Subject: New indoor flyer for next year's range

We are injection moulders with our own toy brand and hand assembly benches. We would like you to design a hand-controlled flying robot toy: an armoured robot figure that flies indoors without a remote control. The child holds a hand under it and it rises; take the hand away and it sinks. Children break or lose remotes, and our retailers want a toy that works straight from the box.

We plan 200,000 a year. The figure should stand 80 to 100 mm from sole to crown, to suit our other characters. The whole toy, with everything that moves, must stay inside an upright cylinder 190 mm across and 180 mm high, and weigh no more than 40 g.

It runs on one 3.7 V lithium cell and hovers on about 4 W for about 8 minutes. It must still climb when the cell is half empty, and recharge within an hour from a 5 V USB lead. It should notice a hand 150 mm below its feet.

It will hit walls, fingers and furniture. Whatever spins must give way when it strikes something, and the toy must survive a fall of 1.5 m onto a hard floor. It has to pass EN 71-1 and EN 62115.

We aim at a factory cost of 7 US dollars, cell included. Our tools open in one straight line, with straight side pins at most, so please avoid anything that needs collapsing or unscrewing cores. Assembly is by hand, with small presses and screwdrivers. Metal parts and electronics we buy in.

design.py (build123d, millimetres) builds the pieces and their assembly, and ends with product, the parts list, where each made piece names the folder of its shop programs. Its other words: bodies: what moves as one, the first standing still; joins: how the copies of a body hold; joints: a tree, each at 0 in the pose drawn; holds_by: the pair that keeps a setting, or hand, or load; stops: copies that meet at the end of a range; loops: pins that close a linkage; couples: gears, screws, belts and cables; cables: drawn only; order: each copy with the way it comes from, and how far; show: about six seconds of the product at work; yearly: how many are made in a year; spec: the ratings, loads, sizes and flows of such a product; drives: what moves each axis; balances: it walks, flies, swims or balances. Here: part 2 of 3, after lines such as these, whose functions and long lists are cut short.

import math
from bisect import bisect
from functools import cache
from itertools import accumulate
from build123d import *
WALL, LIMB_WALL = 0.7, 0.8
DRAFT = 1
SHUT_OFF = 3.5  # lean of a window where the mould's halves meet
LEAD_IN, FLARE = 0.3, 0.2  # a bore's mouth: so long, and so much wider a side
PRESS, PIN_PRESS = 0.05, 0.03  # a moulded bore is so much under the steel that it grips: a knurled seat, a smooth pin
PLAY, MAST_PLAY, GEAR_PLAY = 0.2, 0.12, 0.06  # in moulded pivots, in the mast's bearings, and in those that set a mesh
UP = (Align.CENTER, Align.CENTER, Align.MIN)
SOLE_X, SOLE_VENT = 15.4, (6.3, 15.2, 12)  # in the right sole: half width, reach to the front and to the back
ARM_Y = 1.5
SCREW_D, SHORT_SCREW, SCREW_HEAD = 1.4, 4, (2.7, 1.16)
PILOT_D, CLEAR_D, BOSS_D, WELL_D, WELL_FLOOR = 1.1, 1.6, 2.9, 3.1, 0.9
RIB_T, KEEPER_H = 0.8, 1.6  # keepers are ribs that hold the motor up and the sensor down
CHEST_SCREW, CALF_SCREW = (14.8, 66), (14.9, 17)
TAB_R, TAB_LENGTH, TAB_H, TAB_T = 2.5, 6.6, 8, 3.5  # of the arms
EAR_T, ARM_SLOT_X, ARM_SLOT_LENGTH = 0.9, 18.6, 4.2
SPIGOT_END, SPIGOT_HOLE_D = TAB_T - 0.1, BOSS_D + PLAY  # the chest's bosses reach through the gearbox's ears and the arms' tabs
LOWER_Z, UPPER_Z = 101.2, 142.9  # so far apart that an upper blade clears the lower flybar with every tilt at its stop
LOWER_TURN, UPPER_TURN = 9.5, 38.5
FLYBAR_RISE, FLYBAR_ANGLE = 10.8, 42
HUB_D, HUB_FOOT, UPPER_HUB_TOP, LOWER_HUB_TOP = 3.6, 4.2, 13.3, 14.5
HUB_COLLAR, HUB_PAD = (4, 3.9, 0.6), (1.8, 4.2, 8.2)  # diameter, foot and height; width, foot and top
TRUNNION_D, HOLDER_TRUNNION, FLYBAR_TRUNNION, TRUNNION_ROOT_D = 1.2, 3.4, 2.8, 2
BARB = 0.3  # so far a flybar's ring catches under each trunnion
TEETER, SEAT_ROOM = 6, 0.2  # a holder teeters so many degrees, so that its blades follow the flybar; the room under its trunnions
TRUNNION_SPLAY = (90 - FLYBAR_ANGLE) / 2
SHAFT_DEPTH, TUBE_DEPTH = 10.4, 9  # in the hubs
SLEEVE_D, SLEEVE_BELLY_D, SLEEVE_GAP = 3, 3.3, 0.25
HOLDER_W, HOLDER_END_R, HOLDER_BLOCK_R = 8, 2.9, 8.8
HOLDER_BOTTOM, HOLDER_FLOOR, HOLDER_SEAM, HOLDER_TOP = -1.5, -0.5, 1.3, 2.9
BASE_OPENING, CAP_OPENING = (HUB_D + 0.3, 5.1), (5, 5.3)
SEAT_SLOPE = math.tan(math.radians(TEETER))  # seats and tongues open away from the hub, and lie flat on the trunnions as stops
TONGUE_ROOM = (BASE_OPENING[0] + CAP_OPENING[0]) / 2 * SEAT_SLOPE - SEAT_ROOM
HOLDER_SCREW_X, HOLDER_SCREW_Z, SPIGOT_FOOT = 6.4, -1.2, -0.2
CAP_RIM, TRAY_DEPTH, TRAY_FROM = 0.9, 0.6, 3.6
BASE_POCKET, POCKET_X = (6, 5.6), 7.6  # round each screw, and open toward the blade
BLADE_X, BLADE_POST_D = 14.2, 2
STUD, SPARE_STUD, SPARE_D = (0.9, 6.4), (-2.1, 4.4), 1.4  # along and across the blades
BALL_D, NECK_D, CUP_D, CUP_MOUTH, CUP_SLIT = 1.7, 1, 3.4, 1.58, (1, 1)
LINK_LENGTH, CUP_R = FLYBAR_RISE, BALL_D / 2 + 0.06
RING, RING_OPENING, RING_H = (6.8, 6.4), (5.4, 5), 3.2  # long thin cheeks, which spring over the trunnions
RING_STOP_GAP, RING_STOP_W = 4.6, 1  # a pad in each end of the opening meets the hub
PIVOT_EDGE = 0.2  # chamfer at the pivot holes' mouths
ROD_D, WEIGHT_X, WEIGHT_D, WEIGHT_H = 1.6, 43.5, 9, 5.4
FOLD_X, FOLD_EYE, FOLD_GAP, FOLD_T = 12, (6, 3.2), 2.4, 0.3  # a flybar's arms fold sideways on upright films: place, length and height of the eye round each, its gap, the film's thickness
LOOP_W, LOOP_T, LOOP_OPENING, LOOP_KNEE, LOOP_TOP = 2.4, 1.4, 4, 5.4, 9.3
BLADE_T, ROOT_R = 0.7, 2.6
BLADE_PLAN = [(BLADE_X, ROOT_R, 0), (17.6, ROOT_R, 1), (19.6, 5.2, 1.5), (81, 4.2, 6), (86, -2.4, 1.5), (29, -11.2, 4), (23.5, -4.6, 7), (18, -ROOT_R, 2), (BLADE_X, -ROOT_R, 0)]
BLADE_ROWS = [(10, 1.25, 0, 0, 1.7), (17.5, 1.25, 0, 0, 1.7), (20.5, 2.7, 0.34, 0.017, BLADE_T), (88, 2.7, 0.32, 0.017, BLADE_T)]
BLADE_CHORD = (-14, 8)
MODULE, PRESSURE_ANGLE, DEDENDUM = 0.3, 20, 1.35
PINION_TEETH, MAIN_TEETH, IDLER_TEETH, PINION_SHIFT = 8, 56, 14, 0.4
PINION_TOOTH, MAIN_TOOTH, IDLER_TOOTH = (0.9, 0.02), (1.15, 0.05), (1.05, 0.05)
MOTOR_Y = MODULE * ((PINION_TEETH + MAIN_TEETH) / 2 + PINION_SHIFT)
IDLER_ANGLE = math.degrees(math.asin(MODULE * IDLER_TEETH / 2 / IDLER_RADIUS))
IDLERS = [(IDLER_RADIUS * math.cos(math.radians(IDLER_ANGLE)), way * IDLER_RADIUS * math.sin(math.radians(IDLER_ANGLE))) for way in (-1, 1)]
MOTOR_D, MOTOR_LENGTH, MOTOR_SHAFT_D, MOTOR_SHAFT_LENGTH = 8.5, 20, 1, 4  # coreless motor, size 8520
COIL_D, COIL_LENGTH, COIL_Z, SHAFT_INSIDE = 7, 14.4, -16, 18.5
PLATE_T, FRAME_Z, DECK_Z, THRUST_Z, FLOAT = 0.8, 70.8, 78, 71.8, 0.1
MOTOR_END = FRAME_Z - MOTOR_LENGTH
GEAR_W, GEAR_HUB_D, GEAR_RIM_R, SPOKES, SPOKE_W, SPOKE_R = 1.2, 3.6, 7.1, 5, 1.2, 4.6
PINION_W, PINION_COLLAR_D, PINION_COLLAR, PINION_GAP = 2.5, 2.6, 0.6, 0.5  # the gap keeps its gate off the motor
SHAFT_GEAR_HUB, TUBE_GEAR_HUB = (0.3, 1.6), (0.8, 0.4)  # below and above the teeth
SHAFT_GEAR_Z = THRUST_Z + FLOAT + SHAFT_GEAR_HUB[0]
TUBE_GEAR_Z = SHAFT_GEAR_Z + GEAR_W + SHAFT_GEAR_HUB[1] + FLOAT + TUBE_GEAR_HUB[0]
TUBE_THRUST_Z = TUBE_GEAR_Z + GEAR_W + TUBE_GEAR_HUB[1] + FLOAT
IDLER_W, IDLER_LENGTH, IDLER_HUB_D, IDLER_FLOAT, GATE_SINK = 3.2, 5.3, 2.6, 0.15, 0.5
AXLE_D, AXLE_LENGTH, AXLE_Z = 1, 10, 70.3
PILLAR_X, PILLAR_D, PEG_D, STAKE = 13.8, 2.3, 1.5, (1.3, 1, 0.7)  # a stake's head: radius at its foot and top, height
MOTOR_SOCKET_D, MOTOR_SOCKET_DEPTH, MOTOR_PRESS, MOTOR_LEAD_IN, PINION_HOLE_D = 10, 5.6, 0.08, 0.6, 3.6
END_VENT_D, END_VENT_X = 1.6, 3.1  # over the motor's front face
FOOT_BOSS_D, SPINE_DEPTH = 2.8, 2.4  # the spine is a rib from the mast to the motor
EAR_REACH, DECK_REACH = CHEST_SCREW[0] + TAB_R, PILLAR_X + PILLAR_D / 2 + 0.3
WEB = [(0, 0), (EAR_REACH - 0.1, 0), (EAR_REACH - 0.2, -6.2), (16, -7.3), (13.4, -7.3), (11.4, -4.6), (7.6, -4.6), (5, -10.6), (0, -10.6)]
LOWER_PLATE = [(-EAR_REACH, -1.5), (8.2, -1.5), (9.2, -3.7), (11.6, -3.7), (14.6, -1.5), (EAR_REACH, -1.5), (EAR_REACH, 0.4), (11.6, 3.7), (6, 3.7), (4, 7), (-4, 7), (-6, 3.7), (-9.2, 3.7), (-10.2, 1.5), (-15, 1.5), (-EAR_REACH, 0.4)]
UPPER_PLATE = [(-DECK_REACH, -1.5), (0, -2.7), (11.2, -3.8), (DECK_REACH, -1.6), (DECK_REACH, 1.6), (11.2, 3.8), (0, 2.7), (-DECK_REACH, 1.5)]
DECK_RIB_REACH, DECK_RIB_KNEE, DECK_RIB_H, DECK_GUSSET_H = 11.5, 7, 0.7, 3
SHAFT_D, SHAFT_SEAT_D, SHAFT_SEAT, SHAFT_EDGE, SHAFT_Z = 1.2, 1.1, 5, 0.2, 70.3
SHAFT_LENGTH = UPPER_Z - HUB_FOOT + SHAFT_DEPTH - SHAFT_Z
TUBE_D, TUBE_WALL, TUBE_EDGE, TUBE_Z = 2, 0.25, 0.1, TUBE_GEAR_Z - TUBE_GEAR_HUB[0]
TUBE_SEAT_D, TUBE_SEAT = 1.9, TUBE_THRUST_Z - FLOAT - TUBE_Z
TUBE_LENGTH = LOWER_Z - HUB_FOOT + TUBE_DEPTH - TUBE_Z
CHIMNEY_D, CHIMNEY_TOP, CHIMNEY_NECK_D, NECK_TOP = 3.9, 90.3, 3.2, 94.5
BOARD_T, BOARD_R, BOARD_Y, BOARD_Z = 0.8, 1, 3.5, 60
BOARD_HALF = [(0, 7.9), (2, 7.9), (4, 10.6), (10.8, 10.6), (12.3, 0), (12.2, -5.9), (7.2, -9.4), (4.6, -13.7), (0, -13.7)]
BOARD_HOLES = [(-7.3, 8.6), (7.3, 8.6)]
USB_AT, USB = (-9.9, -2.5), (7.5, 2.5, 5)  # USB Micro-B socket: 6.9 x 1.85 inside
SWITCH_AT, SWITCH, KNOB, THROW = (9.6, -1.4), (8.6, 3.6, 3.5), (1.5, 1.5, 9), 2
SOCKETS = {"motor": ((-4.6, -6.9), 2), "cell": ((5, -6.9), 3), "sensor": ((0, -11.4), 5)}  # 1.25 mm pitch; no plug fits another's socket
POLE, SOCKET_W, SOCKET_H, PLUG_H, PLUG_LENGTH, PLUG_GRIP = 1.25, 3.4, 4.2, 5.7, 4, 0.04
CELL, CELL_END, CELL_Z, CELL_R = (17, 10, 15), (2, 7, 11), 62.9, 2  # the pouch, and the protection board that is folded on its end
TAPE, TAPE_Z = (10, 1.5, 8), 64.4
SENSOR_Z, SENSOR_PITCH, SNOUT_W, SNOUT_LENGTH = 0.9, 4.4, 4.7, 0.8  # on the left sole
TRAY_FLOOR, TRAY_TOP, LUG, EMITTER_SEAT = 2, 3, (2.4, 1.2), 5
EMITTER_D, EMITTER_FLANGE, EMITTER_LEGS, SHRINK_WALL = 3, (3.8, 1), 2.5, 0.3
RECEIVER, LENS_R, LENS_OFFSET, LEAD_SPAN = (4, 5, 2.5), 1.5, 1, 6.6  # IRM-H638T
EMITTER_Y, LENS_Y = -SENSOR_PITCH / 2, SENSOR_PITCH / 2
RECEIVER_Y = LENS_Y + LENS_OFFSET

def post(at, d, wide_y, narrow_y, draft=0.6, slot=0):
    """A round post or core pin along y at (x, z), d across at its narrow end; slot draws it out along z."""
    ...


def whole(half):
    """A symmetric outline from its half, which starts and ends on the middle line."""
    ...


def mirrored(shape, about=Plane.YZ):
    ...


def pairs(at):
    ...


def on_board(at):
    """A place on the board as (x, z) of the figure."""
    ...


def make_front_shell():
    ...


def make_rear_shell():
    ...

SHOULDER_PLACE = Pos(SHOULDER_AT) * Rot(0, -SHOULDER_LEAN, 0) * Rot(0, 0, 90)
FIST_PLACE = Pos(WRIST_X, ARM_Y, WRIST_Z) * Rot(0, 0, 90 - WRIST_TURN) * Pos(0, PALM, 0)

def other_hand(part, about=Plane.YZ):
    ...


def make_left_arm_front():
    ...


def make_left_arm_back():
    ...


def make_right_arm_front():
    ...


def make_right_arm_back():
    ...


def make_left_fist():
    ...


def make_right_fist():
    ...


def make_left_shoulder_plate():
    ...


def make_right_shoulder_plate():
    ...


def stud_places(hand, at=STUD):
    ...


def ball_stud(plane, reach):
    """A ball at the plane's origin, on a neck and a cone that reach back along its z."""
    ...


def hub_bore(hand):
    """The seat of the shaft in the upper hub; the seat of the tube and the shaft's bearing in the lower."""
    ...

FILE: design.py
def hub(hand):
    """Its two pairs of trunnions lie to each side of the parting face, y = 0."""
    top = UPPER_HUB_TOP if hand > 0 else LOWER_HUB_TOP
    with BuildPart() as part:
        with Locations((0, 0, -HUB_FOOT)):
            Cylinder(HUB_D / 2, HUB_FOOT + top, align=UP)
        chamfer(part.edges().filter_by(GeomType.CIRCLE).sort_by(Axis.Z)[-1], LEAD_IN)
        with Locations((0, 0, HUB_COLLAR[1])):
            Cylinder(HUB_COLLAR[0] / 2, HUB_COLLAR[2], align=UP)
        with Locations(Rot(0, 0, -hand * TRUNNION_SPLAY) * Rot(0, 90, 0)):
            Cylinder(TRUNNION_D / 2, 2 * HOLDER_TRUNNION)
        pivot = Plane.XY.offset(FLYBAR_RISE).rotated((0, 0, hand * TRUNNION_SPLAY))
        with BuildSketch(pivot):  # trunnions with a shoulder, which keeps the flybar's ring in the middle
            r, root, shoulder = TRUNNION_D / 2, TRUNNION_ROOT_D / 2, RING_OPENING[1] / 2 - 0.02
            half = [(FLYBAR_TRUNNION, 0), (FLYBAR_TRUNNION, r), (shoulder, r), (shoulder - 0.2, root)]
            Polygon(*half, *[(-x, y) for x, y in half[::-1]], align=None)
        revolve(axis=Axis(pivot.origin, pivot.x_dir))
        if hand > 0:
            width, foot, crown = HUB_PAD
            with Locations((0, 0, foot)):
                Box(width, HUB_COLLAR[0] + 0.1, crown - foot, align=UP)
        add(hub_bore(hand), mode=Mode.SUBTRACT)
        if hand > 0:
            with Locations((0, 0, SHAFT_DEPTH - HUB_FOOT + 0.3)):
                Cylinder(0.5, HUB_D + 2, rotation=(90, 0, 0), mode=Mode.SUBTRACT)  # vent, laid along the mould's pull
    return part.part


def make_upper_hub():
    return hub(1)


def make_lower_hub():
    return hub(-1)


SLEEVE_Z = LOWER_Z + LOWER_HUB_TOP + SLEEVE_GAP
SLEEVE_LENGTH = UPPER_Z - HUB_FOOT - SLEEVE_GAP - SLEEVE_Z


def make_sleeve():
    with BuildPart() as sleeve:
        with BuildSketch(Plane.XZ):
            with BuildLine():
                r, bore = SLEEVE_D / 2, (SHAFT_D + PLAY) / 2
                ThreePointArc((r, 0), (SLEEVE_BELLY_D / 2, SLEEVE_LENGTH / 2), (r, SLEEVE_LENGTH))
                Polyline((r, SLEEVE_LENGTH), (bore, SLEEVE_LENGTH), (bore, 0), (r, 0))
            make_face()
        revolve(axis=Axis.Z)
    return sleeve.part


def holder_outline(opening):
    with BuildSketch() as outline:
        end = BLADE_X + HOLDER_END_R
        half = [(end, HOLDER_END_R - 0.1), (HOLDER_SCREW_X, HOLDER_W / 2), (-HOLDER_SCREW_X, HOLDER_W / 2), (-end, HOLDER_END_R - 0.1)]
        Polygon(*half, *[(-x, -y) for x, y in half], align=None)
        fillet([v for v in outline.vertices() if abs(v.X) > BLADE_X], HOLDER_END_R - 0.3)
        fillet([v for v in outline.vertices() if abs(v.X) < HOLDER_BLOCK_R], 15)
        RectangleRounded(*opening, 0.4, mode=Mode.SUBTRACT)
    return outline.sketch


def holder_base(hand):
    with BuildPart() as base:
        with BuildSketch(Plane.XY.offset(HOLDER_BOTTOM)):
            add(holder_outline(BASE_OPENING))
        extrude(amount=HOLDER_FLOOR - HOLDER_BOTTOM)
        with BuildSketch(Plane.XY.offset(HOLDER_FLOOR)):
            add(holder_outline(BASE_OPENING))
            Circle(HOLDER_BLOCK_R, mode=Mode.INTERSECT)
        extrude(amount=HOLDER_SEAM - HOLDER_FLOOR)
        for way in (1, -1):  # trunnion seats, which take a dab of silicone grease
            with BuildSketch(Plane.YZ.offset(way * BASE_OPENING[0] / 2)):
                with Locations((0, 1 + PLAY / 2 - SEAT_ROOM)):
                    SlotCenterToCenter(2, TRUNNION_D + PLAY, rotation=90)
            run = Vector(way, 0, -SEAT_SLOPE) * (HOLDER_TRUNNION + PLAY - BASE_OPENING[0] / 2)
            extrude(amount=run.length, dir=run.normalized(), mode=Mode.SUBTRACT)
        with Locations(*[(way * BLADE_X, 0, HOLDER_FLOOR) for way in (1, -1)]):
            Cylinder(BLADE_POST_D / 2, HOLDER_TOP - TRAY_DEPTH - HOLDER_FLOOR, align=UP)
        chamfer(base.faces().sort_by(Axis.Z)[-2:].edges(), LEAD_IN)
        with Locations(*[(way * HOLDER_SCREW_X, 0, HOLDER_BOTTOM) for way in (1, -1)]):
            Cylinder(WELL_D / 2, HOLDER_SCREW_Z - HOLDER_BOTTOM, align=UP, mode=Mode.SUBTRACT)
            Cylinder(CLEAR_D / 2, 3, align=UP, mode=Mode.SUBTRACT)
        with BuildSketch(Plane.XY.offset(SPIGOT_FOOT - 0.1)):
            with GridLocations(2 * POCKET_X, 0, 2, 1):
                RectangleRounded(*BASE_POCKET, 1.4)
        extrude(amount=3, mode=Mode.SUBTRACT)
        add([ball_stud(Plane((x, y, 0), z_dir=(0, -y, 0)), 3) for x, y in stud_places(hand)])
        with Locations(*stud_places(hand, SPARE_STUD)):
            Sphere(SPARE_D / 2)
    return base.part


def make_upper_holder_base():
    return holder_base(1)


def make_lower_holder_base():
    return holder_base(-1)


def make_holder_cap():
    with BuildPart() as cap:
        with BuildSketch(Plane.XY.offset(HOLDER_SEAM)):
            add(holder_outline(CAP_OPENING))
        extrude(amount=HOLDER_TOP - HOLDER_SEAM)
        chamfer(cap.faces().sort_by(Axis.Z)[-1].outer_wire().edges(), LEAD_IN)
        with BuildSketch(Plane.XY.offset(HOLDER_TOP)):
            add(Face(holder_outline(CAP_OPENING).face().outer_wire().offset_2d(-CAP_RIM)))
            Rectangle(2 * TRAY_FROM, HOLDER_W, mode=Mode.SUBTRACT)
        extrude(amount=-TRAY_DEPTH, mode=Mode.SUBTRACT)
        with Locations(*[(way * HOLDER_SCREW_X, 0, SPIGOT_FOOT) for way in (1, -1)]):
            Cylinder(BOSS_D / 2, HOLDER_TOP - SPIGOT_FOOT, align=UP)
            Cylinder(PILOT_D / 2, 4, align=UP, mode=Mode.SUBTRACT)
        with Locations(*[(way * BLADE_X, 0, 0) for way in (1, -1)]):
            Cylinder(BLADE_POST_D / 2 + 0.05, 4, align=UP, mode=Mode.SUBTRACT)
        with BuildSketch(Plane.XZ):  # tongues that shut the trunnion seats
            x, z = CAP_OPENING[0] / 2, TRUNNION_D / 2 + TONGUE_ROOM
            Polygon((x, z), (x + 1, z + SEAT_SLOPE), (x + 1, HOLDER_SEAM), (x, HOLDER_SEAM), align=None)
            mirror(about=Plane.YZ)
        extrude(amount=TRUNNION_D / 2, both=True)
    return cap.part


def under_blade(face):
    """All that lies under the blade's cambered back, or under its face."""
    sections = []
    for x, height, slope, camber, thick in BLADE_ROWS:
        a, b, c = [Vector(x, y, height + slope * y - camber * y * y - face * thick * math.hypot(1, slope - 2 * camber * y)) for y in (BLADE_CHORD[0], sum(BLADE_CHORD) / 2, BLADE_CHORD[1])]
        sections.append(Wire([Edge.make_bezier(a, b * 2 - (a + c) / 2, c), *Wire.make_polygon([c, (x, c.Y, -16), (x, a.Y, -16), a], close=False).edges()]))
    return Solid.make_loft(sections, ruled=True)


def blade_plan():
    with BuildPart() as plan:
        with BuildSketch(Plane.XY.offset(-10)) as outline:
            Polygon(*[p[:2] for p in BLADE_PLAN[::-1]], align=None)
            for x, y, radius in BLADE_PLAN[1:-1]:
                fillet(outline.vertices().sort_by_distance((x, y, 0))[0], radius)
            with Locations((BLADE_X, 0)):
                Circle(ROOT_R)
                Circle((BLADE_POST_D + PLAY) / 2, mode=Mode.SUBTRACT)
        extrude(amount=20)
    return plan.part


@cache
def make_upper_blade():
    with BuildPart() as blade:
        add(blade_plan())
        add(under_blade(face=False), mode=Mode.INTERSECT)
        add(under_blade(face=True), mode=Mode.SUBTRACT)
    return blade.part


def make_lower_blade():
    return other_hand(make_upper_blade(), Plane.XZ)


def gable(width, top, foot=1.3):
    """The outside of the top loop, or its opening; its sides lean in toward the top."""
    side = [(width / 2, foot), (width / 2, LOOP_KNEE), (width / 8, top)]
    with BuildPart() as part:
        with BuildSketch(Plane.YZ):
            Polygon(*side, *[(-y, z) for y, z in side[::-1]], align=None)
        extrude(amount=LOOP_W, both=True)
        with BuildSketch(Plane.XZ):
            Trapezoid(LOOP_W, LOOP_TOP + 1, 90 - SHUT_OFF, align=(Align.CENTER, Align.MIN))
        extrude(amount=width, both=True, mode=Mode.INTERSECT)
    return part.part


def pivot_hole(way, beyond=1):
    """Through one cheek of a flybar's ring, with a chamfer at its outer mouth."""
    r, inside, outside = (TRUNNION_D + PLAY) / 2, RING_OPENING[1] / 2, RING[1] / 2
    outline = [(0, inside), (r, inside), (r, outside - PIVOT_EDGE), (r + PIVOT_EDGE, outside), (r + PIVOT_EDGE, outside + beyond), (0, outside + beyond)]
    with BuildPart() as hole:
        with BuildSketch():
            Polygon(*[(way * x, way * y) for x, y in outline], align=None)
        revolve(axis=Axis.Y)
    return hole.part


def flybar(hand):
    """The bar lies along x and rocks about y."""
    rod = WEIGHT_X - WEIGHT_D / 2 + 0.6
    with BuildPart() as bar:
        with BuildSketch():
            RectangleRounded(*RING, 0.8)
        extrude(amount=RING_H / 2, both=True)
        Cylinder(2, RING[1], rotation=(90, 0, 0))
        with BuildSketch(Plane.XZ):
            half = [(RING[0] / 2 - 0.5, 1.4), (RING[0] / 2, 1.4), (RING[0] / 2 + 2, ROD_D / 2)]
            Polygon((-rod, 0), (rod, 0), (rod, ROD_D / 2), *half[::-1], *[(-x, r) for x, r in half], (-rod, ROD_D / 2), align=None)
        revolve(axis=Axis.X)
        with BuildSketch(Plane.XZ):
            with GridLocations(2 * FOLD_X, 0, 2, 1):
                SlotOverall(*FOLD_EYE)
        extrude(amount=ROD_D / 2 + 0.1, both=True)
        with BuildSketch():  # what is left between each pair of gaps is the film
            with GridLocations(2 * FOLD_X, FOLD_T + 2, 2, 2):
                RectangleRounded(FOLD_GAP, 2, 0.3)
        extrude(amount=FOLD_EYE[1], both=True, mode=Mode.SUBTRACT)
        for x in (WEIGHT_X, -WEIGHT_X):
            r, h = WEIGHT_D / 2, WEIGHT_H / 2
            with BuildSketch(Plane.XZ.shift_origin((x, 0, 0))):
                with BuildLine():
                    ThreePointArc((0, h), (r / 2, h - 0.22), (r - 0.3, h - 0.75))
                    Polyline((r - 0.3, h - 0.75), (r - 0.05, h - 1.1), (r, 0), (r - 0.05, 1.1 - h), (r - 0.3, 0.75 - h), (r - 1.1, 0.4 - h), (r - 1.2, h - 1.5), (0, h - 1.1), (0, h))  # cored from below
                make_face()
            revolve(axis=Axis((x, 0, 0), (0, 0, 1)))
        add([ball_stud(Plane((x, y, 0), z_dir=(0, -y, 0)), 3).rotate(Axis.Z, hand * FLYBAR_ANGLE) for x, y in stud_places(hand)])
        with BuildSketch():
            RectangleRounded(*RING_OPENING, 0.3)
        extrude(amount=3, both=True, mode=Mode.SUBTRACT)
        with GridLocations(RING_OPENING[0], 0, 2, 1):
            Box(RING_OPENING[0] - RING_STOP_GAP, RING_STOP_W, RING_H)
        if hand > 0:
            add(gable(RING[1], LOOP_TOP) - gable(LOOP_OPENING, LOOP_TOP - LOOP_T))
        add([pivot_hole(way) for way in (1, -1)], mode=Mode.SUBTRACT)
        with BuildSketch(Plane.YZ):  # ramps that lead the trunnions in; they end under the holes
            half = [(FLYBAR_TRUNNION + 0.05, -2), (FLYBAR_TRUNNION - BARB, -1.4)]
            Polygon(*half, *[(-y, z) for y, z in half[::-1]], align=None)
        extrude(amount=(TRUNNION_D + 0.1) / 2, both=True, mode=Mode.SUBTRACT)
    return bar.part


def make_upper_flybar():
    return flybar(1)


def make_lower_flybar():
    return flybar(-1)


def cup_slits():
    """Two in each cup, one of them under the bar; they let it spring over its ball"""
    (width, top), middle = CUP_SLIT, LINK_LENGTH / 2
    slits = [Solid.make_box(width, CUP_D / 2, height + 1, Plane((-width / 2, y, -1))) for y, height in ((middle + 0.2, top), (middle - 0.2 - CUP_D / 2, 0))]
    return [slit.rotate(Axis.Z, turn) for slit in slits for turn in (0, 180)]


def make_link():
    """Two cups, open toward -z, on a bar along y."""
    rim = math.sqrt(CUP_R ** 2 - CUP_MOUTH ** 2 / 4)
    with BuildPart() as link:
        with BuildSketch() as bar:
            Rectangle(1.5, LINK_LENGTH)
            with GridLocations(0, LINK_LENGTH, 1, 2):
                Circle(CUP_D / 2)
            fillet([v for v in bar.vertices() if abs(v.Y) < LINK_LENGTH / 2 - 1], 1.5)
        extrude(amount=1)
        with GridLocations(0, LINK_LENGTH, 1, 2):
            with Locations((0, 0, -rim)):
                Cylinder(CUP_D / 2, 1.1 + rim, align=UP)
            with Locations((0, 0, 1.1)):
                Cone(CUP_D / 2, CUP_D / 2 - 0.5, 0.6, align=UP)
            Sphere(CUP_R, mode=Mode.SUBTRACT)
        add(cup_slits(), mode=Mode.SUBTRACT)
    return link.part


# ================================================================ drive
def gear_outline(teeth, addendum, thinning, shift=0):
    """Involute teeth; one lies on +x."""
    pitch, angle = MODULE * teeth / 2, math.radians(PRESSURE_ANGLE)
    base, root, tip = pitch * math.cos(angle), pitch + MODULE * (shift - DEDENDUM), pitch + MODULE * (shift + addendum)
    involute = lambda r: math.tan(a := math.acos(min(base / r, 1))) - a
    half = lambda r: (MODULE * (math.pi / 2 + 2 * shift * math.tan(angle)) - thinning) / (2 * pitch) + involute(pitch) - involute(r)
    polar = lambda r, a: (r * math.cos(a), r * math.sin(a))
    foot, step = max(base, root), 2 * math.pi / teeth
    edges = []
    for a in (k * step for k in range(teeth)):
        for way in (-1, 1):
            edges.append(Edge.make_three_point_arc(*[polar(r, a + way * half(r)) for r in (foot, (foot + tip) / 2, tip)]))
            if foot > root:
                edges.append(Edge.make_line(*[polar(r, a + way * half(foot)) for r in (root, foot)]))
        edges.append(Edge.make_line(*[polar(tip, a + way * half(tip)) for way in (-1, 1)]))
        edges.append(Edge.make_line(polar(root, a + half(foot)), polar(root, a + step - half(foot))))
    return Face(Wire(edges))


def bored(d, foot, top, lead=LEAD_IN):
    """A bore with a lead-in at its foot."""
    with BuildPart() as bore:
        with BuildSketch(Plane.XZ):
            Polygon((0, foot), (d / 2 + FLARE, foot), (d / 2, foot + lead), (d / 2, top), (0, top), align=None)
        revolve(axis=Axis.Z)
    return bore.part


def bored_down(d, top, foot):
    """A bore with a lead-in at its top."""
    return mirrored(bored(d, -top, -foot), Plane.XY)


def main_gear(shaft_d, below, above):
    """A pad on one spoke, as high as the hub, takes the gate."""
    with BuildPart() as gear:
        with BuildSketch():
            add(gear_outline(MAIN_TEETH, *MAIN_TOOTH))
            with BuildSketch(mode=Mode.SUBTRACT) as windows:
                Circle(GEAR_RIM_R)
                Circle(GEAR_HUB_D / 2 + 0.6, mode=Mode.SUBTRACT)
                with PolarLocations(SPOKE_R, SPOKES):
                    Rectangle(GEAR_RIM_R, SPOKE_W, mode=Mode.SUBTRACT)
                fillet(windows.vertices(), 0.6)
        extrude(amount=GEAR_W)
        with Locations((0, 0, -below)):
            Cylinder(GEAR_HUB_D / 2, below + GEAR_W + above, align=UP)
        with Locations((SPOKE_R, 0, GEAR_W)):
            Cylinder(SPOKE_W / 2 - 0.05, above, align=UP)
        add(bored_down(shaft_d - PRESS, GEAR_W + above, -below), mode=Mode.SUBTRACT)
    return gear.part


def make_shaft_gear():
    return main_gear(SHAFT_SEAT_D, *SHAFT_GEAR_HUB)


def make_tube_gear():
    return main_gear(TUBE_SEAT_D, *TUBE_GEAR_HUB)


def make_idler():
    with BuildPart() as idler:
        with BuildSketch():
            add(gear_outline(IDLER_TEETH, *IDLER_TOOTH))
        extrude(amount=IDLER_W)
        Cylinder(IDLER_HUB_D / 2, IDLER_LENGTH, align=UP)
        with Locations((IDLER_HUB_D / 2, 0, IDLER_LENGTH - GATE_SINK)):
            Box(IDLER_HUB_D - AXLE_D, AXLE_D, GATE_SINK, align=UP, mode=Mode.SUBTRACT)  # keeps the gate off the running face
        add(bored(AXLE_D + GEAR_PLAY, 0, IDLER_LENGTH), mode=Mode.SUBTRACT)
    return idler.part


def make_pinion():
    """A plain collar takes the lead-in, and binds the teeth against the press fit."""
    with BuildPart() as pinion:
        with BuildSketch():
            add(gear_outline(PINION_TEETH, *PINION_TOOTH, PINION_SHIFT))
        extrude(amount=PINION_W)
        with Locations((0, 0, PINION_W)):
            Cylinder(PINION_COLLAR_D / 2, PINION_COLLAR, align=UP)
        add(bored_down(MOTOR_SHAFT_D - PIN_PRESS, PINION_W + PINION_COLLAR, 0), mode=Mode.SUBTRACT)
    return pinion.part


def in_frame(at):
    """A place (x, z) of the figure, in the lower frame's axes."""
    return at[0], at[1] - FRAME_Z


def frame_holes(reach):
    """Along y, from y = reach: for the spigots in the ears, and for the board's screws."""
    ears = [post(in_frame(at), SPIGOT_HOLE_D, reach, -2, 0) for at in pairs(CHEST_SCREW)]
    return ears + [post(in_frame(on_board(at)), PILOT_D, reach, BOARD_Y - SHORT_SCREW + 0.2, 0) for at in BOARD_HOLES]


def lower_frame(staked):
    """Its plate's underside is z = 0; its two pegs are staked over the upper frame."""
    socket_r, rise, thrust = MOTOR_SOCKET_D / 2, DECK_Z - FRAME_Z, THRUST_Z - FRAME_Z
    with BuildPart() as frame:
        with BuildSketch(Plane.XZ):
            Polygon(*whole(WEB)[::-1], align=None)
        extrude(amount=2 * EAR_T, both=True)
        with BuildSketch():
            with Locations((0, -EAR_T / 2)):
                Rectangle(3 * EAR_REACH, EAR_T + 0.1)
        extrude(amount=-12, taper=0.6, mode=Mode.INTERSECT)
        with BuildSketch() as plate:
            Polygon(*LOWER_PLATE, align=None)
            fillet(plate.vertices(), 0.6)
            with Locations((0, MOTOR_Y)):
                Circle(socket_r + 0.1)
        extrude(amount=PLATE_T)
        with Locations((0, MOTOR_Y / 2 - EAR_T / 2, -SPINE_DEPTH)):
            Box(PLATE_T, MOTOR_Y, SPINE_DEPTH, align=UP)
        with Locations((0, MOTOR_Y, -MOTOR_SOCKET_DEPTH)):
            Cone(socket_r, socket_r + 0.06, MOTOR_SOCKET_DEPTH, align=UP)
            add(bored(MOTOR_D - MOTOR_PRESS, 0, MOTOR_SOCKET_DEPTH, MOTOR_LEAD_IN), mode=Mode.SUBTRACT)
            Cylinder(PINION_HOLE_D / 2, MOTOR_SOCKET_DEPTH + PLATE_T, align=UP, mode=Mode.SUBTRACT)
            with GridLocations(2 * END_VENT_X, 0, 2, 1):
                Cylinder(END_VENT_D / 2, MOTOR_SOCKET_DEPTH + PLATE_T, align=UP, mode=Mode.SUBTRACT)
        for at, d, shank, end in [((0, 0), FOOT_BOSS_D, SHAFT_SEAT_D, SHAFT_Z)] + [(at, IDLER_HUB_D, AXLE_D, AXLE_Z) for at in IDLERS]:
            floor = end - LEAD_IN - FRAME_Z
            with Locations((*at, floor - PLATE_T)):
                Cylinder(d / 2, thrust - floor + PLATE_T, align=UP)
            with Locations(at):
                add(bored_down(shank + GEAR_PLAY, thrust, floor), mode=Mode.SUBTRACT)
        with BuildSketch(Plane.XZ.offset(EAR_T / 2)):
            for x, z in map(on_board, BOARD_HOLES):
                with Locations((x, z - FRAME_Z)):
                    Circle(BOSS_D / 2)
                    Rectangle(BOSS_D, FRAME_Z - z, align=(Align.CENTER, Align.MIN))
        extrude(amount=-BOARD_Y - EAR_T / 2)
        with GridLocations(2 * PILLAR_X, 0, 2, 1):
            Cone(PILLAR_D / 2 + 0.08, PILLAR_D / 2, rise, align=UP)
            Cylinder(PEG_D / 2, rise + PLATE_T + (0 if staked else Solid.make_cone(*STAKE).volume / (math.pi * PEG_D ** 2 / 4)), align=UP)
            if staked:
                with Locations((0, 0, rise + PLATE_T)):
                    Cone(*STAKE, align=UP)
        if not staked:
            chamfer(frame.faces().sort_by(Axis.Z)[-2:].edges(), LEAD_IN)
        add(frame_holes(BOARD_Y + 1), mode=Mode.SUBTRACT)
    return frame.part


def make_lower_frame():
    return lower_frame(staked=True)


def deck_rib():
    """Along x, with a gusset on each side of the chimney; its foot is z = 0."""
    half = [(DECK_RIB_REACH, 0), (DECK_RIB_REACH - 0.1, DECK_RIB_H), (DECK_RIB_KNEE, DECK_RIB_H), (CHIMNEY_D / 2, DECK_GUSSET_H)]
    with BuildPart() as rib:
        with BuildSketch(Plane.XZ):
            Polygon(*half, *[(-x, z) for x, z in half[::-1]], align=None)
        extrude(amount=RIB_T, both=True)
        with BuildSketch(Plane.YZ):
            Trapezoid(RIB_T, DECK_GUSSET_H, 90 - DRAFT, align=(Align.CENTER, Align.MIN))
        extrude(amount=DECK_RIB_REACH, both=True, mode=Mode.INTERSECT)
    return rib.part


def make_upper_frame():
    """Its plate's underside is z = 0. One pin moulds the tube's whole bearing, in the chimney; the boss under it takes the rotors' lift."""
    idler_thrust, axle_top = THRUST_Z + 2 * IDLER_FLOAT + IDLER_LENGTH - DECK_Z, AXLE_Z + AXLE_LENGTH - DECK_Z
    with BuildPart() as frame:
        with BuildSketch() as plate:
            Polygon(*UPPER_PLATE, align=None)
            fillet(plate.vertices(), 1.2)
        extrude(amount=PLATE_T)
        with Locations((0, 0, PLATE_T)):
            add(deck_rib())
        with BuildSketch(Plane.XY.offset(PLATE_T)):  # ties the idlers' bosses to the rib
            SlotCenterPoint((IDLERS[0][0], 0), IDLERS[1], IDLER_HUB_D)
        extrude(amount=DECK_RIB_H)
        with BuildSketch(Plane.XZ):
            foot, step, top, r, neck = TUBE_THRUST_Z - DECK_Z, CHIMNEY_TOP - DECK_Z, NECK_TOP - DECK_Z, CHIMNEY_D / 2, CHIMNEY_NECK_D / 2
            Polygon((0, foot), (r, foot), (r, 0), (r + 0.12, 0), (r, step), (neck + 0.05, step), (neck, top), (0, top), align=None)
        revolve(axis=Axis.Z)
        add(bored_down(TUBE_D + MAST_PLAY, top, foot), mode=Mode.SUBTRACT)
        with Locations(*IDLERS):
            with Locations((0, 0, idler_thrust)):
                Cylinder(IDLER_HUB_D / 2, axle_top - idler_thrust, align=UP)
            add(bored(AXLE_D - PIN_PRESS, idler_thrust, axle_top), mode=Mode.SUBTRACT)
        with GridLocations(2 * PILLAR_X, 0, 2, 1):
            add(bored(PEG_D + GEAR_PLAY, 0, PLATE_T), mode=Mode.SUBTRACT)
    return frame.part


def pin(d, length, edge):
    with BuildPart() as part:
        Cylinder(d / 2, length, align=UP)
        chamfer(part.edges().filter_by(GeomType.CIRCLE), edge)
    return part.part


def shaft_profile():
    r, seat, edge = SHAFT_D / 2, SHAFT_SEAT_D / 2, SHAFT_EDGE
    return [(0, 0), (seat - edge, 0), (seat, edge), (seat, SHAFT_SEAT), (r, SHAFT_SEAT + edge), (r, SHAFT_LENGTH - edge), (r - edge, SHAFT_LENGTH), (0, SHAFT_LENGTH)]


def make_inner_shaft():
    """Knurled under the gear and the hub."""
    with BuildPart() as shaft:
        with BuildSketch(Plane.XZ):
            Polygon(*shaft_profile(), align=None)
        revolve(axis=Axis.Z)
    return shaft.part

def make_outer_tube():
    """Knurled under the gear and the hub."""
    r, seat, bore, edge = TUBE_D / 2, TUBE_SEAT_D / 2, TUBE_D / 2 - TUBE_WALL, TUBE_EDGE
    with BuildPart() as tube:
        with BuildSketch(Plane.XZ):
            Polygon((bore, 0), (seat - edge, 0), (seat, edge), (seat, TUBE_SEAT), (r, TUBE_SEAT + edge), (r, TUBE_LENGTH - edge), (r - edge, TUBE_LENGTH), (bore, TUBE_LENGTH), align=None)
        revolve(axis=Axis.Z)
    return tube.part


def make_idler_axle():
    return pin(AXLE_D, AXLE_LENGTH, 0.1)


def make_motor_can():
    """Its front face is z = 0."""
    with BuildPart() as can:
        with Locations((0, 0, -MOTOR_LENGTH)):
            Cylinder(MOTOR_D / 2, MOTOR_LENGTH, align=UP)
        chamfer(can.edges().filter_by(GeomType.CIRCLE), LEAD_IN)
        with Locations((0, 0, COIL_Z - FLOAT)):
            Cylinder(COIL_D / 2 + 0.15, COIL_LENGTH + 2 * FLOAT, align=UP, mode=Mode.SUBTRACT)
        with Locations((0, 0, -SHAFT_INSIDE - FLOAT)):
            Cylinder(MOTOR_SHAFT_D / 2 + 0.02, MOTOR_LENGTH, align=UP, mode=Mode.SUBTRACT)
    return can.part


def make_motor_rotor():
    with BuildPart() as rotor:
        with Locations((0, 0, -SHAFT_INSIDE)):
            Cylinder(MOTOR_SHAFT_D / 2, SHAFT_INSIDE + MOTOR_SHAFT_LENGTH, align=UP)
        with Locations((0, 0, COIL_Z)):
            Cylinder(COIL_D / 2, COIL_LENGTH, align=UP)
    return rotor.part


def make_short_screw():
    with BuildPart() as part:
        with BuildSketch(Plane.XZ):
            (head, height), r, length = SCREW_HEAD, SCREW_D / 2, SHORT_SCREW
            Polygon((0, -length), (0.15, -length), (r, 1.12 - length), (r, 0), (head / 2, 0), (head / 2, 0.67), (0.95, height), (0, height), align=None)
        revolve(axis=Axis.Z)
        with Locations((0, 0, height)):
            for turn in (0, 90):
                Box(1.5, 0.35, 1.2, rotation=(0, 0, turn), mode=Mode.SUBTRACT)
    return part.part


# ================================================================ electrics
def make_board():
    """Its top looks to the figure's front."""
    with BuildPart() as board:
        with BuildSketch() as outline:
            Polygon(*whole(BOARD_HALF)[::-1], align=None)
            fillet(outline.vertices(), BOARD_R)
            with Locations(*BOARD_HOLES):
                Circle(CLEAR_D / 2, mode=Mode.SUBTRACT)
        extrude(amount=BOARD_T)
    return board.part


def make_charging_socket():
    with BuildPart() as socket:
        with BuildSketch() as shell_outline:
            Rectangle(*USB[:2])
            chamfer(shell_outline.vertices().group_by(Axis.Y)[0], 0.9)
        extrude(amount=USB[2])
        with BuildSketch(Plane.XY.offset(USB[2])) as mouth:  # USB Micro-B
            Rectangle(6.9, 1.85)
            chamfer(mouth.vertices().group_by(Axis.Y)[0], 0.7)
            with Locations((0, 0.3)):
                Rectangle(5, 0.6, mode=Mode.SUBTRACT)
        extrude(amount=-3.5, mode=Mode.SUBTRACT)
    return socket.part


def make_switch_body():
    with BuildPart() as switch:
        Box(*SWITCH, align=UP)
        with Locations((0, 0, 1.5)):
            Box(KNOB[0] + THROW + 2, KNOB[1] + 1.1, 1.4, align=UP, mode=Mode.SUBTRACT)
            Box(KNOB[0] + THROW, KNOB[1] + 0.1, 3, align=UP, mode=Mode.SUBTRACT)
    return switch.part


def make_switch_slider():
    with BuildPart() as slider:
        with Locations((0, 0, 1.55)):
            Box(KNOB[0] + 1.8, KNOB[1] + 1, 1.3, align=UP)
            Box(KNOB[0], KNOB[1], SWITCH[2] + KNOB[2] - 1.55, align=UP)
    return slider.part


def plug_outline(poles, play):
    with BuildSketch() as outline:
        Rectangle(2 + play, POLE * (poles - 1) + 1.9 + play)
        with Locations((1, 0)):
            Rectangle(0.8 + play, 1 + play)  # key
    return outline.sketch


def header(poles):
    with BuildPart() as part:
        Box(SOCKET_W, POLE * (poles - 1) + 2.9, SOCKET_H, align=UP)
        with BuildSketch(Plane.XY.offset(PLUG_H - PLUG_LENGTH)):
            add(plug_outline(poles, -PLUG_GRIP))
        extrude(amount=PLUG_LENGTH, mode=Mode.SUBTRACT)
    return part.part


def plug(poles):
    with BuildPart() as part:
        with BuildSketch(Plane.XY.offset(PLUG_H - PLUG_LENGTH)):
            add(plug_outline(poles, 0))
        extrude(amount=PLUG_LENGTH)
    return part.part


def make_motor_socket():
    return header(SOCKETS["motor"][1])


def make_cell_socket():
    return header(SOCKETS["cell"][1])


def make_sensor_socket():
    return header(SOCKETS["sensor"][1])


def make_motor_plug():
    return plug(SOCKETS["motor"][1])


def make_cell_plug():
    return plug(SOCKETS["cell"][1])


def make_sensor_plug():
    return plug(SOCKETS["sensor"][1])


def make_cell():
    """The pouch lies about the origin, and its protection board on the end toward +x."""
    with BuildPart() as cell:
        Box(*CELL)
        fillet(cell.edges().filter_by(Axis.X), CELL_R)
        with Locations(((CELL[0] + CELL_END[0]) / 2, 0, 0)):
            Box(*CELL_END)
    return cell.part


def make_cell_tape():
    with BuildPart() as tape:
        Box(*TAPE)
    return tape.part


def make_sensor_holder():
    """A black tube for the emitter, and behind it a tray for the receiver; z = 0 lies on the sole, and the snout passes through it."""
    with BuildPart() as holder:
        for z, wall in ((0, 0.5), (TRAY_FLOOR, LIMB_WALL), (TRAY_TOP, LIMB_WALL + 0.03)):
            with BuildSketch(Plane.XY.offset(z)):
                with Locations((0, RECEIVER_Y)):
                    RectangleRounded(RECEIVER[0] + 2 * wall + PLAY, RECEIVER[1] + 2 * wall + PLAY, 1)
        loft(ruled=True)
        with BuildSketch(Plane.XY.offset(-SNOUT_LENGTH)):
            SlotCenterToCenter(SENSOR_PITCH, SNOUT_W - 0.05, rotation=90)
        extrude(amount=SNOUT_LENGTH + TRAY_TOP, taper=-0.6)
        with Locations((0, EMITTER_Y - SNOUT_W / 2, 0)):
            Box(LUG[0], 2 * LUG[1], TRAY_TOP, align=UP)  # under the front shell's keeper
        with Locations((0, EMITTER_Y, TRAY_TOP)):
            Cylinder(SNOUT_W / 2 - 0.05, EMITTER_SEAT - TRAY_TOP, align=UP)
        with Locations((0, EMITTER_Y, -SNOUT_LENGTH), (0, LENS_Y, -SNOUT_LENGTH)):
            Cylinder(EMITTER_D / 2 + 0.04, SNOUT_LENGTH + EMITTER_SEAT, align=UP, mode=Mode.SUBTRACT)
        with Locations((0, RECEIVER_Y, TRAY_FLOOR)):
            Box(RECEIVER[0] + PLAY, RECEIVER[1] + PLAY, TRAY_TOP, align=UP, mode=Mode.SUBTRACT)
    return holder.part


def make_emitter():
    """Its flange lies on z = 0, and it shines along -z."""
    with BuildPart() as led:
        with Locations((0, 0, -4.2)):
            Cylinder(EMITTER_D / 2, 4.2, align=UP)
        fillet(led.edges().sort_by(Axis.Z)[0], 1.45)
        Cylinder(EMITTER_FLANGE[0] / 2, EMITTER_FLANGE[1], align=UP)
        with Locations(*[(way * POLE, 0, EMITTER_FLANGE[1]) for way in (1, -1)]):
            Box(0.5, 0.5, EMITTER_LEGS, align=UP)
    return led.part


def make_emitter_hood():
    """Shrunk over the emitter's flange and shut round its legs, so that no light leaves its back."""
    (d, height), top = EMITTER_FLANGE, EMITTER_FLANGE[1] + EMITTER_LEGS / 2
    with BuildPart() as hood:
        Cylinder(d / 2 + SHRINK_WALL, height + SHRINK_WALL, align=UP)
        with BuildSketch():
            SlotOverall(d, 0.5 + 2 * SHRINK_WALL)
        extrude(amount=top)
        add(make_emitter(), mode=Mode.SUBTRACT)
    return hood.part


def make_receiver():
    """Its face lies on z = 0, and its lens looks along -z; the wires are soldered to its gull-wing leads."""
    side, back = RECEIVER[0] / 2, RECEIVER[2]
    with BuildPart() as receiver:
        Box(*RECEIVER, align=UP)
        with Locations((0, -LENS_OFFSET, 0)):
            Sphere(LENS_R - 0.01)
        for y in (POLE, -POLE):
            with BuildSketch(Plane.XZ.offset(y)):
                half = [(side + 0.6, back / 2), (side + 0.6, back - 0.2), (LEAD_SPAN / 2, back - 0.2), (LEAD_SPAN / 2, back), (side + 0.4, back), (side + 0.4, back / 2 + 0.2)]
                Polygon(*half, *[(-x, z) for x, z in half[::-1]], align=None)
            extrude(amount=0.25, both=True)
    return receiver.part


# ================================================================ places
def meshing(turn, teeth, toward, other_teeth):
    """How a wheel stands that lies in the direction toward from a wheel that is turned by turn."""
    return toward + 180 + 180 / other_teeth - (turn - toward) * teeth / other_teeth


PINION_TURN = meshing(0, MAIN_TEETH, 90, PINION_TEETH)
FIRST_IDLER_TURN = meshing(0, MAIN_TEETH, -IDLER_ANGLE, IDLER_TEETH)
SECOND_IDLER_TURN = meshing(FIRST_IDLER_TURN, IDLER_TEETH, 90, IDLER_TEETH)
TUBE_GEAR_TURN = meshing(SECOND_IDLER_TURN, IDLER_TEETH, 180 + IDLER_ANGLE, MAIN_TEETH)
HEADS = {1: Pos(0, 0, UPPER_Z) * Rot(0, 0, UPPER_TURN), -1: Pos(0, 0, LOWER_Z) * Rot(0, 0, LOWER_TURN)}
FLYBARS = {hand: head * Pos(0, 0, FLYBAR_RISE) * Rot(0, 0, -hand * FLYBAR_ANGLE) for hand, head in HEADS.items()}
LINKS = [HEADS[hand] * Pos(x, y, LINK_LENGTH / 2) * Rot(-math.copysign(90, y), 0, 0) for hand in (-1, 1) for x, y in stud_places(hand)]
BOARD_PLACE = Plane((0, BOARD_Y + BOARD_T, BOARD_Z), x_dir=(1, 0, 0), z_dir=(0, -1, 0)).location
ON_BOARD = {name: BOARD_PLACE * Pos(*at, BOARD_T) * Rot(0, 0, -90) for name, (at, poles) in SOCKETS.items()}
USB_PLACE, SWITCH_PLACE = [BOARD_PLACE * Pos(*at) * Rot(0, 0, 90) * Rot(180, 0, 0) for at in (USB_AT, SWITCH_AT)]
FROM_BEHIND = Rot(-90, 0, 0)
TAPE_Y = -EAR_T - TAPE[1] / 2
CELL_PLACE = Pos(-CELL_END[0] / 2, TAPE_Y - TAPE[1] / 2 - CELL[1] / 2, CELL_Z)
EMITTER_PLACE, RECEIVER_PLACE = Pos(SOLE_X, EMITTER_Y, SENSOR_Z + EMITTER_SEAT), Pos(SOLE_X, RECEIVER_Y, SENSOR_Z + TRAY_FLOOR)


def other_side(place):
    """The place of a mirrored piece on the figure's right."""
    plane, flip = Plane(place), lambda v: Vector(-v.X, v.Y, v.Z)
    return Plane(flip(plane.origin), x_dir=-flip(plane.x_dir), z_dir=flip(plane.z_dir)).location


if __name__ == "__main__":
    holder_cap, link, idler, short_screw = make_holder_cap(), make_link(), make_idler(), make_short_screw()
    lower_blade, upper_blade, idler_axle = make_lower_blade(), make_upper_blade(), make_idler_axle()
    assembly = Compound(children=[
        Location() * make_rear_shell(),  # Rear shell-1
        Location() * make_front_shell(),  # Front shell-1
        Pos(0, ARM_Y, 0) * make_left_arm_front(),  # Left arm front-1
        Pos(0, ARM_Y, 0) * make_left_arm_back(),  # Left arm back-1
        Pos(0, ARM_Y, 0) * make_right_arm_front(),  # Right arm front-1
        Pos(0, ARM_Y, 0) * make_right_arm_back(),  # Right arm back-1
        FIST_PLACE * make_left_fist(),  # Left fist-1
        other_side(FIST_PLACE) * make_right_fist(),  # Right fist-1
        SHOULDER_PLACE * make_left_shoulder_plate(),  # Left shoulder plate-1
        other_side(SHOULDER_PLACE) * make_right_shoulder_plate(),  # Right shoulder plate-1
        *[Pos(x, TAB_T + WELL_FLOOR, z) * FROM_BEHIND * short_screw for x, z in pairs(CHEST_SCREW)],  # Short screw
        *[Pos(x, WELL_FLOOR, z) * FROM_BEHIND * short_screw for x, z in pairs(CALF_SCREW)],  # Short screw
        *[BOARD_PLACE * Pos(*at) * Rot(180, 0, 0) * short_screw for at in BOARD_HOLES],  # Short screw
        *[HEADS[hand] * Pos(way * HOLDER_SCREW_X, 0, HOLDER_SCREW_Z) * Rot(180, 0, 0) * short_screw for hand in (-1, 1) for way in (1, -1)],  # Short screw
        Pos(0, 0, FRAME_Z) * make_lower_frame(),  # Lower frame-1
        Pos(0, 0, DECK_Z) * make_upper_frame(),  # Upper frame-1
        *[Pos(x, y, AXLE_Z) * idler_axle for x, y in IDLERS],  # Idler axle
        Pos(0, MOTOR_Y, FRAME_Z) * make_motor_can(),  # Motor can-1
        Pos(0, MOTOR_Y, FRAME_Z) * make_motor_rotor(),  # Motor rotor-1
        Pos(0, MOTOR_Y, FRAME_Z + PINION_GAP + PINION_COLLAR + PINION_W) * Rot(0, 0, PINION_TURN) * Rot(180, 0, 0) * make_pinion(),  # Pinion-1
        Pos(0, 0, SHAFT_GEAR_Z) * make_shaft_gear(),  # Shaft gear-1
        Pos(*IDLERS[0], THRUST_Z + IDLER_FLOAT) * Rot(0, 0, FIRST_IDLER_TURN) * idler,  # Idler-1
        Pos(*IDLERS[1], THRUST_Z + IDLER_FLOAT + IDLER_LENGTH) * Rot(0, 0, SECOND_IDLER_TURN) * Rot(180, 0, 0) * idler,  # Idler-2
        Pos(0, 0, TUBE_GEAR_Z) * Rot(0, 0, TUBE_GEAR_TURN) * make_tube_gear(),  # Tube gear-1
        Pos(0, 0, SHAFT_Z) * make_inner_shaft(),  # Inner shaft-1
        Pos(0, 0, TUBE_Z) * make_outer_tube(),  # Outer tube-1
        HEADS[-1] * Rot(0, 0, -TRUNNION_SPLAY) * make_lower_hub(),  # Lower hub-1
        HEADS[1] * Rot(0, 0, TRUNNION_SPLAY) * make_upper_hub(),  # Upper hub-1
        Pos(0, 0, SLEEVE_Z) * make_sleeve(),  # Sleeve-1
        HEADS[-1] * make_lower_holder_base(),  # Lower holder base-1
        HEADS[1] * make_upper_holder_base(),  # Upper holder base-1
        *[HEADS[hand] * holder_cap for hand in (-1, 1)],  # Holder cap
        *[HEADS[-1] * Rot(0, 0, turn) * lower_blade for turn in (0, 180)],  # Lower rotor blade
        *[HEADS[1] * Rot(0, 0, turn) * upper_blade for turn in (0, 180)],  # Upper rotor blade
        FLYBARS[-1] * make_lower_flybar(),  # Lower flybar-1
        FLYBARS[1] * make_upper_flybar(),  # Upper flybar-1
        *[place * link for place in LINKS],  # Link
        BOARD_PLACE * make_board(),  # Board-1
        USB_PLACE * make_charging_socket(),  # Charging socket-1
        SWITCH_PLACE * make_switch_body(),  # Switch body-1
        SWITCH_PLACE * Pos(-THROW / 2, 0, 0) * make_switch_slider(),  # Switch slider-1
        ON_BOARD["motor"] * make_motor_socket(),  # Motor socket-1
        ON_BOARD["motor"] * make_motor_plug(),  # Motor plug-1
        ON_BOARD["cell"] * make_cell_socket(),  # Cell socket-1
        ON_BOARD["cell"] * make_cell_plug(),  # Cell plug-1
        ON_BOARD["sensor"] * make_sensor_socket(),  # Sensor socket-1
        ON_BOARD["sensor"] * make_sensor_plug(),  # Sensor plug-1
        Pos(0, TAPE_Y, TAPE_Z) * make_cell_tape(),  # Cell tape-1
        CELL_PLACE * make_cell(),  # Cell-1
        Pos(SOLE_X, 0, SENSOR_Z) * make_sensor_holder(),  # Sensor holder-1
        EMITTER_PLACE * make_emitter(),  # Infrared emitter-1
        EMITTER_PLACE * make_emitter_hood(),  # Emitter hood-1
        RECEIVER_PLACE * make_receiver(),  # Infrared receiver-1
    ])


# ================================================================ product
def point(place, *at):
    return [round(v, 4) for v in (place * Pos(*at)).position]


def direction(place, *along):
    return [round(b - a, 4) for a, b in zip(point(place, 0, 0, 0), point(place, *along))]


def copies(name, *numbers):
    return [f"{name}-{n}" for n in numbers]


def step(names, way, travel):
    return {"put": [names] if isinstance(names, str) else names, "from": list(way), "travel": travel}


def made(name, material, finish, **flags):
    return {name: {"folder": name.lower().replace(" ", "_"), "material": material, "finish": finish, **flags}}


def bought(name, sold_as, material, finish, grams):
    return {name: {"bought": sold_as, "material": material, "finish": finish, "grams": grams}}


ABOVE, BELOW, BEHIND, AHEAD = (0, 0, 1), (0, 0, -1), (0, 1, 0), (0, -1, 0)
FLYBAR_TILT, BLADE_FOLD = 15, (-90, 90)
ROTORS = {-1: ("lower", 1), 1: ("upper", 2)}  # name and number of each head
bodies, joints, loops, stops, head_steps, flybar_steps = {}, [], [], [], {}, {}
for hand, (name, n) in ROTORS.items():
    Name, head, bar, links = name.capitalize(), HEADS[hand], FLYBARS[hand], (2 * n - 1, 2 * n)
    base, cap, blades, screws = f"{Name} holder base-1", f"Holder cap-{n}", copies(f"{Name} rotor blade", 1, 2), copies("Short screw", 2 * n + 5, 2 * n + 6)
    bodies |= {f"{name} holder": [base, cap, *screws], f"{name} flybar": [f"{Name} flybar-1"]}
    joints += [{"name": f"{name} flybar", "type": "hinge", "on": f"{name} rotor", "moves": f"{name} flybar", "at": point(bar, 0, 0, 0), "axis": direction(bar, 0, 1, 0), "range": [-FLYBAR_TILT, FLYBAR_TILT], "holds_by": "load"},
               # The holder rocks about its blades' line; it does not slide, but rides and teeters in its upright trunnion seats, so that both links follow the flybar
               {"name": f"{name} holder", "type": "turn-slide", "on": f"{name} rotor", "moves": f"{name} holder", "at": point(head, 0, 0, 0), "axis": [0, 0, 1], "about": direction(head, 1, 0, 0)}]
    stops += [{"joint": f"{name} flybar", "at": way * FLYBAR_TILT, "between": [f"{Name} flybar-1", f"{Name} hub-1"]} for way in (1, -1)]
    for k, (way, (x, y)) in enumerate(zip((1, -1), stud_places(hand))):
        blade, link_body = f"{name} blade {k + 1}", f"{name} link {k + 1}"
        bodies |= {blade: [blades[k]], link_body: [f"Link-{links[k]}"]}
        joints += [{"name": blade, "type": "hinge", "on": f"{name} holder", "moves": blade, "at": point(head, way * BLADE_X, 0, 0), "axis": [0, 0, hand], "range": list(BLADE_FOLD), "holds_by": "load"},
                   {"name": link_body, "type": "ball", "on": f"{name} flybar", "moves": link_body, "at": point(head, x, y, FLYBAR_RISE), "axis": [0, 0, 1]}]
        loops.append({"between": [link_body, f"{name} holder"], "type": "ball", "at": point(head, x, y, 0), "axis": [0, 0, 1]})
    head_steps[name] = [{"put": ["Inner shaft-1" if hand > 0 else "Outer tube-1"]}, step(f"{Name} hub-1", ABOVE, 12), step(base, BELOW, 78), step(blades, ABOVE, 6), step(cap, ABOVE, 18), step(screws, BELOW, 6)]
    flybar_steps[name] = [step(f"{Name} flybar-1", ABOVE, 10), *[step(f"Link-{links[k]}", direction(head, 0, math.copysign(1, y), 0), 4) for k, (x, y) in enumerate(stud_places(hand))]]

arm_order = []
for Side, fist_place in (("Left", FIST_PLACE), ("Right", other_side(FIST_PLACE))):
    arm_order += [{"group": f"{Side} arm", "steps": [{"put": [f"{Side} arm back-1"]}, step(f"{Side} fist-1", AHEAD, 15), step(f"{Side} arm front-1", AHEAD, 15)]}]

MOTOR = "coreless DC motor 8520, 3.7 V, 35000 rpm, 1.2 mN m, clockwise seen from the shaft"
SLIDE_SWITCH = "slide switch SS12D00, 9 mm knob, 0.3 A"
PLUG_Y = BOARD_Y - PLUG_H
SENSOR_LEADS = [point(EMITTER_PLACE, way * POLE, 0, EMITTER_FLANGE[1] + EMITTER_LEGS) for way in (-1, 1)] + [point(RECEIVER_PLACE, way * (LEAD_SPAN / 2 - 0.3), y, RECEIVER[2]) for way, y in ((-1, -POLE), (1, -POLE), (1, POLE))]
HEADERS, PLUGS = [[f"{name.capitalize()} {part}-1" for name in SOCKETS] for part in ("socket", "plug")]


def pole_place(socket, pole):
    """Where a wire enters its plug, as (x, z)."""
    at, poles = SOCKETS[socket]
    x, z = on_board(at)
    return x + POLE * (pole - (poles - 1) / 2), z


def lead(d, colour, socket, pole, *way):
    """A wire that starts at a part, follows the way (points with their headings), and enters its pole of a plug on the board."""
    x, z = pole_place(socket, pole)
    return {"d": d, "finish": f"{colour} plastic", "through": [["frame", list(p), list(heading)] for p, heading in (*way, ((x, PLUG_Y, z), BEHIND))]}


def cell_way(k):
    """From the protection board, down and round under the pouch."""
    x, z = pole_place("cell", k)
    start = point(CELL_PLACE, (CELL[0] + CELL_END[0]) / 2, -2.4 + 0.9 * k, -CELL_END[2] / 2)
    return (start, BELOW), ((x + 2.2 - 0.5 * k, start[1] + 1.2, z + 0.5), (-1, 0.6, -0.5))


def motor_way(k):
    """From the end cap, under the board's foot and up before it."""
    x, z = pole_place("motor", k)
    return ((-1.2 + k, 7, MOTOR_END), BELOW), ((-1.8 + k, 3.4, 45), (-0.2, -1, 0)), ((-3.8 + k, -1.8, 45.4), (-0.4, -1, 0.35)), ((x + 0.2, -5.4, z - 3.2), ABOVE)


def sensor_way(k):
    """From the foot up the hollow leg, past the calf's screw and through the hip."""
    x, z = pole_place("sensor", k)
    y, start = 0.6 * k - 1.2, SENSOR_LEADS[k]
    calf = CALF_SCREW[0] + math.copysign(3.4, start[0] - SOLE_X)
    return (start, ABOVE), ((calf, y, CALF_SCREW[1]), ABOVE), ((13.6, y, 27), (-0.1, 0, 1)), ((10.6, y, 37.4), (-0.5, 0, 1)), ((6, y - 0.4, 41.2 + 0.3 * k), (-1, -0.1, 0.3)), ((x, -4.6, z - 2.4), ABOVE)


cables = [
    *[lead(0.7, colour, "cell", k, *cell_way(k)) for k, colour in enumerate(("red", "black", "yellow"))],
    *[lead(0.7, colour, "motor", k, *motor_way(k)) for k, colour in enumerate(("blue", "red"))],
    *[lead(0.5, colour, "sensor", k, *sensor_way(k)) for k, colour in enumerate(("white", "blue", "black", "yellow", "red"))],
]

product = {
    "name": "Hand-controlled flying robot toy with coaxial rotors",
    "yearly": 200000,
    "pieces": {
        **made("Front shell", "PP", "#0a8fd6 paint"), **made("Rear shell", "PP", "#0a8fd6 paint"),  # blue and chrome are vacuum metallising under lacquer, on PP after flaming and priming
        **made("Lower frame", "PA6-GF30", "black plastic", set=True), **made("Upper frame", "PA6", "black plastic"),
        **{k: v for Side in ("Left", "Right") for k, v in (made(f"{Side} arm front", "HIPS", "#0a8fd6 paint") | made(f"{Side} arm back", "HIPS", "#0a8fd6 paint") | made(f"{Side} fist", "HIPS", "black plastic") | made(f"{Side} shoulder plate", "ABS", "chrome")).items()},
        **{k: v for Name in ("Lower", "Upper") for k, v in (made(f"{Name} hub", "acetal (POM)", "black plastic") | made(f"{Name} holder base", "ABS", "black plastic") | made(f"{Name} flybar", "PP", "black plastic") | made(f"{Name} rotor blade", "PP", "#0896d8 plastic")).items()},
        **made("Holder cap", "ABS", "black plastic"), **made("Link", "acetal (POM)", "black plastic"), **made("Sleeve", "PP", "black plastic"),
        **made("Shaft gear", "acetal (POM)", "white plastic"), **made("Tube gear", "acetal (POM)", "white plastic"), **made("Idler", "PA6", "white plastic"), **made("Pinion", "PA6", "white plastic"),
        **made("Inner shaft", "stainless steel 420", "stainless steel"), **made("Outer tube", "stainless spring steel 301", "blackened steel"),  # hardened wire, and hard-drawn capillary tube
        **made("Sensor holder", "HIPS", "black plastic"), **made("Board", "FR4", "green"),
        "Short screw": {"bought": f"TAPPING {SCREW_D}x{SHORT_SCREW}", "finish": "blackened steel"},
        "Idler axle": {"bought": f"ISO2338 {AXLE_D}x{AXLE_LENGTH}"},
        **bought("Motor can", MOTOR, "steel", "nickel", 4.1), **bought("Motor rotor", MOTOR, "steel", "steel", 0.8),
        **bought("Cell", "lithium polymer cell 101517, 3.7 V 0.15 Ah, 20C discharge and 2C charge, with protection board that opens at 2.5 A, and NTC thermistor 10k on a third lead", "aluminium", "aluminium", 4.1),
        **bought("Cell tape", "double-sided foam tape 1.5 mm", "foam", "white plastic", 0.02),
        **bought("Charging socket", "USB Micro-B socket, upright, 5 V", "steel", "nickel", 0.15),
        **bought("Switch body", SLIDE_SWITCH, "steel", "nickel", 0.18), **bought("Switch slider", SLIDE_SWITCH, "PA6", "black plastic", 0.02),
        **bought("Motor socket", "header DF13, 1.25 mm, 2 poles, 2.5 A", "PA6", "white plastic", 0.06), **bought("Motor plug", "crimp plug DF13, 1.25 mm, 2 poles, 2.5 A on AWG 26", "PA6", "white plastic", 0.03),
        **bought("Cell socket", "header DF13, 1.25 mm, 3 poles, 2.5 A", "PA6", "white plastic", 0.07), **bought("Cell plug", "crimp plug DF13, 1.25 mm, 3 poles, 2.5 A on AWG 26", "PA6", "white plastic", 0.04),
        **bought("Sensor socket", "header DF13, 1.25 mm, 5 poles", "PA6", "white plastic", 0.1), **bought("Sensor plug", "crimp plug DF13, 1.25 mm, 5 poles", "PA6", "white plastic", 0.05),
        **bought("Infrared emitter", "infrared LED 3 mm, 940 nm, 50 mA", "epoxy", "clear", 0.08),
        **bought("Emitter hood", "heat-shrink tube 4.8 mm, black, lined with adhesive", "polyolefin", "black rubber", 0.01),
        **bought("Infrared receiver", "infrared receiver IRM-H638T, 38 kHz, 2.7 to 5.5 V", "epoxy", "black plastic", 0.12),
    },
    "bodies": {
        "frame": ["Rear shell-1"],
        "upper rotor": ["Inner shaft-1", "Shaft gear-1", "Upper hub-1", "Sleeve-1"],  # the sleeve lies loose on the shaft, between the hubs
        "lower rotor": ["Outer tube-1", "Tube gear-1", "Lower hub-1"],
        "motor": ["Motor rotor-1", "Pinion-1"], "first idler": ["Idler-1"], "second idler": ["Idler-2"], "switch": ["Switch slider-1"],
        **bodies,
    },
    "joins": [
        *[[f"{Side} {a}-1", f"{Side} {b}-1", "glue"] for Side in ("Left", "Right") for a, b in (("arm front", "arm back"), ("fist", "arm front"), ("fist", "arm back"), ("shoulder plate", "arm front"))],
        ["Shaft gear-1", "Inner shaft-1", "press"], ["Upper hub-1", "Inner shaft-1", "press"], ["Tube gear-1", "Outer tube-1", "press"], ["Lower hub-1", "Outer tube-1", "press"],
        ["Pinion-1", "Motor rotor-1", "press"], ["Motor can-1", "Lower frame-1", "press"], ["Lower frame-1", "Upper frame-1", "stake"],  # a rib of the rear shell keeps the motor from dropping
        *[[axle, "Upper frame-1", "press"] for axle in copies("Idler axle", 1, 2)],
        *[[part, "Board-1", "solder"] for part in ("Charging socket-1", "Switch body-1", *HEADERS)],
        *[[plug_copy, header_copy, "press"] for plug_copy, header_copy in zip(PLUGS, HEADERS)],  # held by their contacts and a friction catch, and pulled by hand
        *[[f"{Name} flybar-1", f"{Name} hub-1", "snap"] for Name in ("Lower", "Upper")],
        ["Cell tape-1", "Lower frame-1", "glue"], ["Cell-1", "Cell tape-1", "glue"],
        ["Infrared emitter-1", "Sensor holder-1", "glue"], ["Infrared receiver-1", "Sensor holder-1", "glue"], ["Emitter hood-1", "Infrared emitter-1", "glue"],
    ],
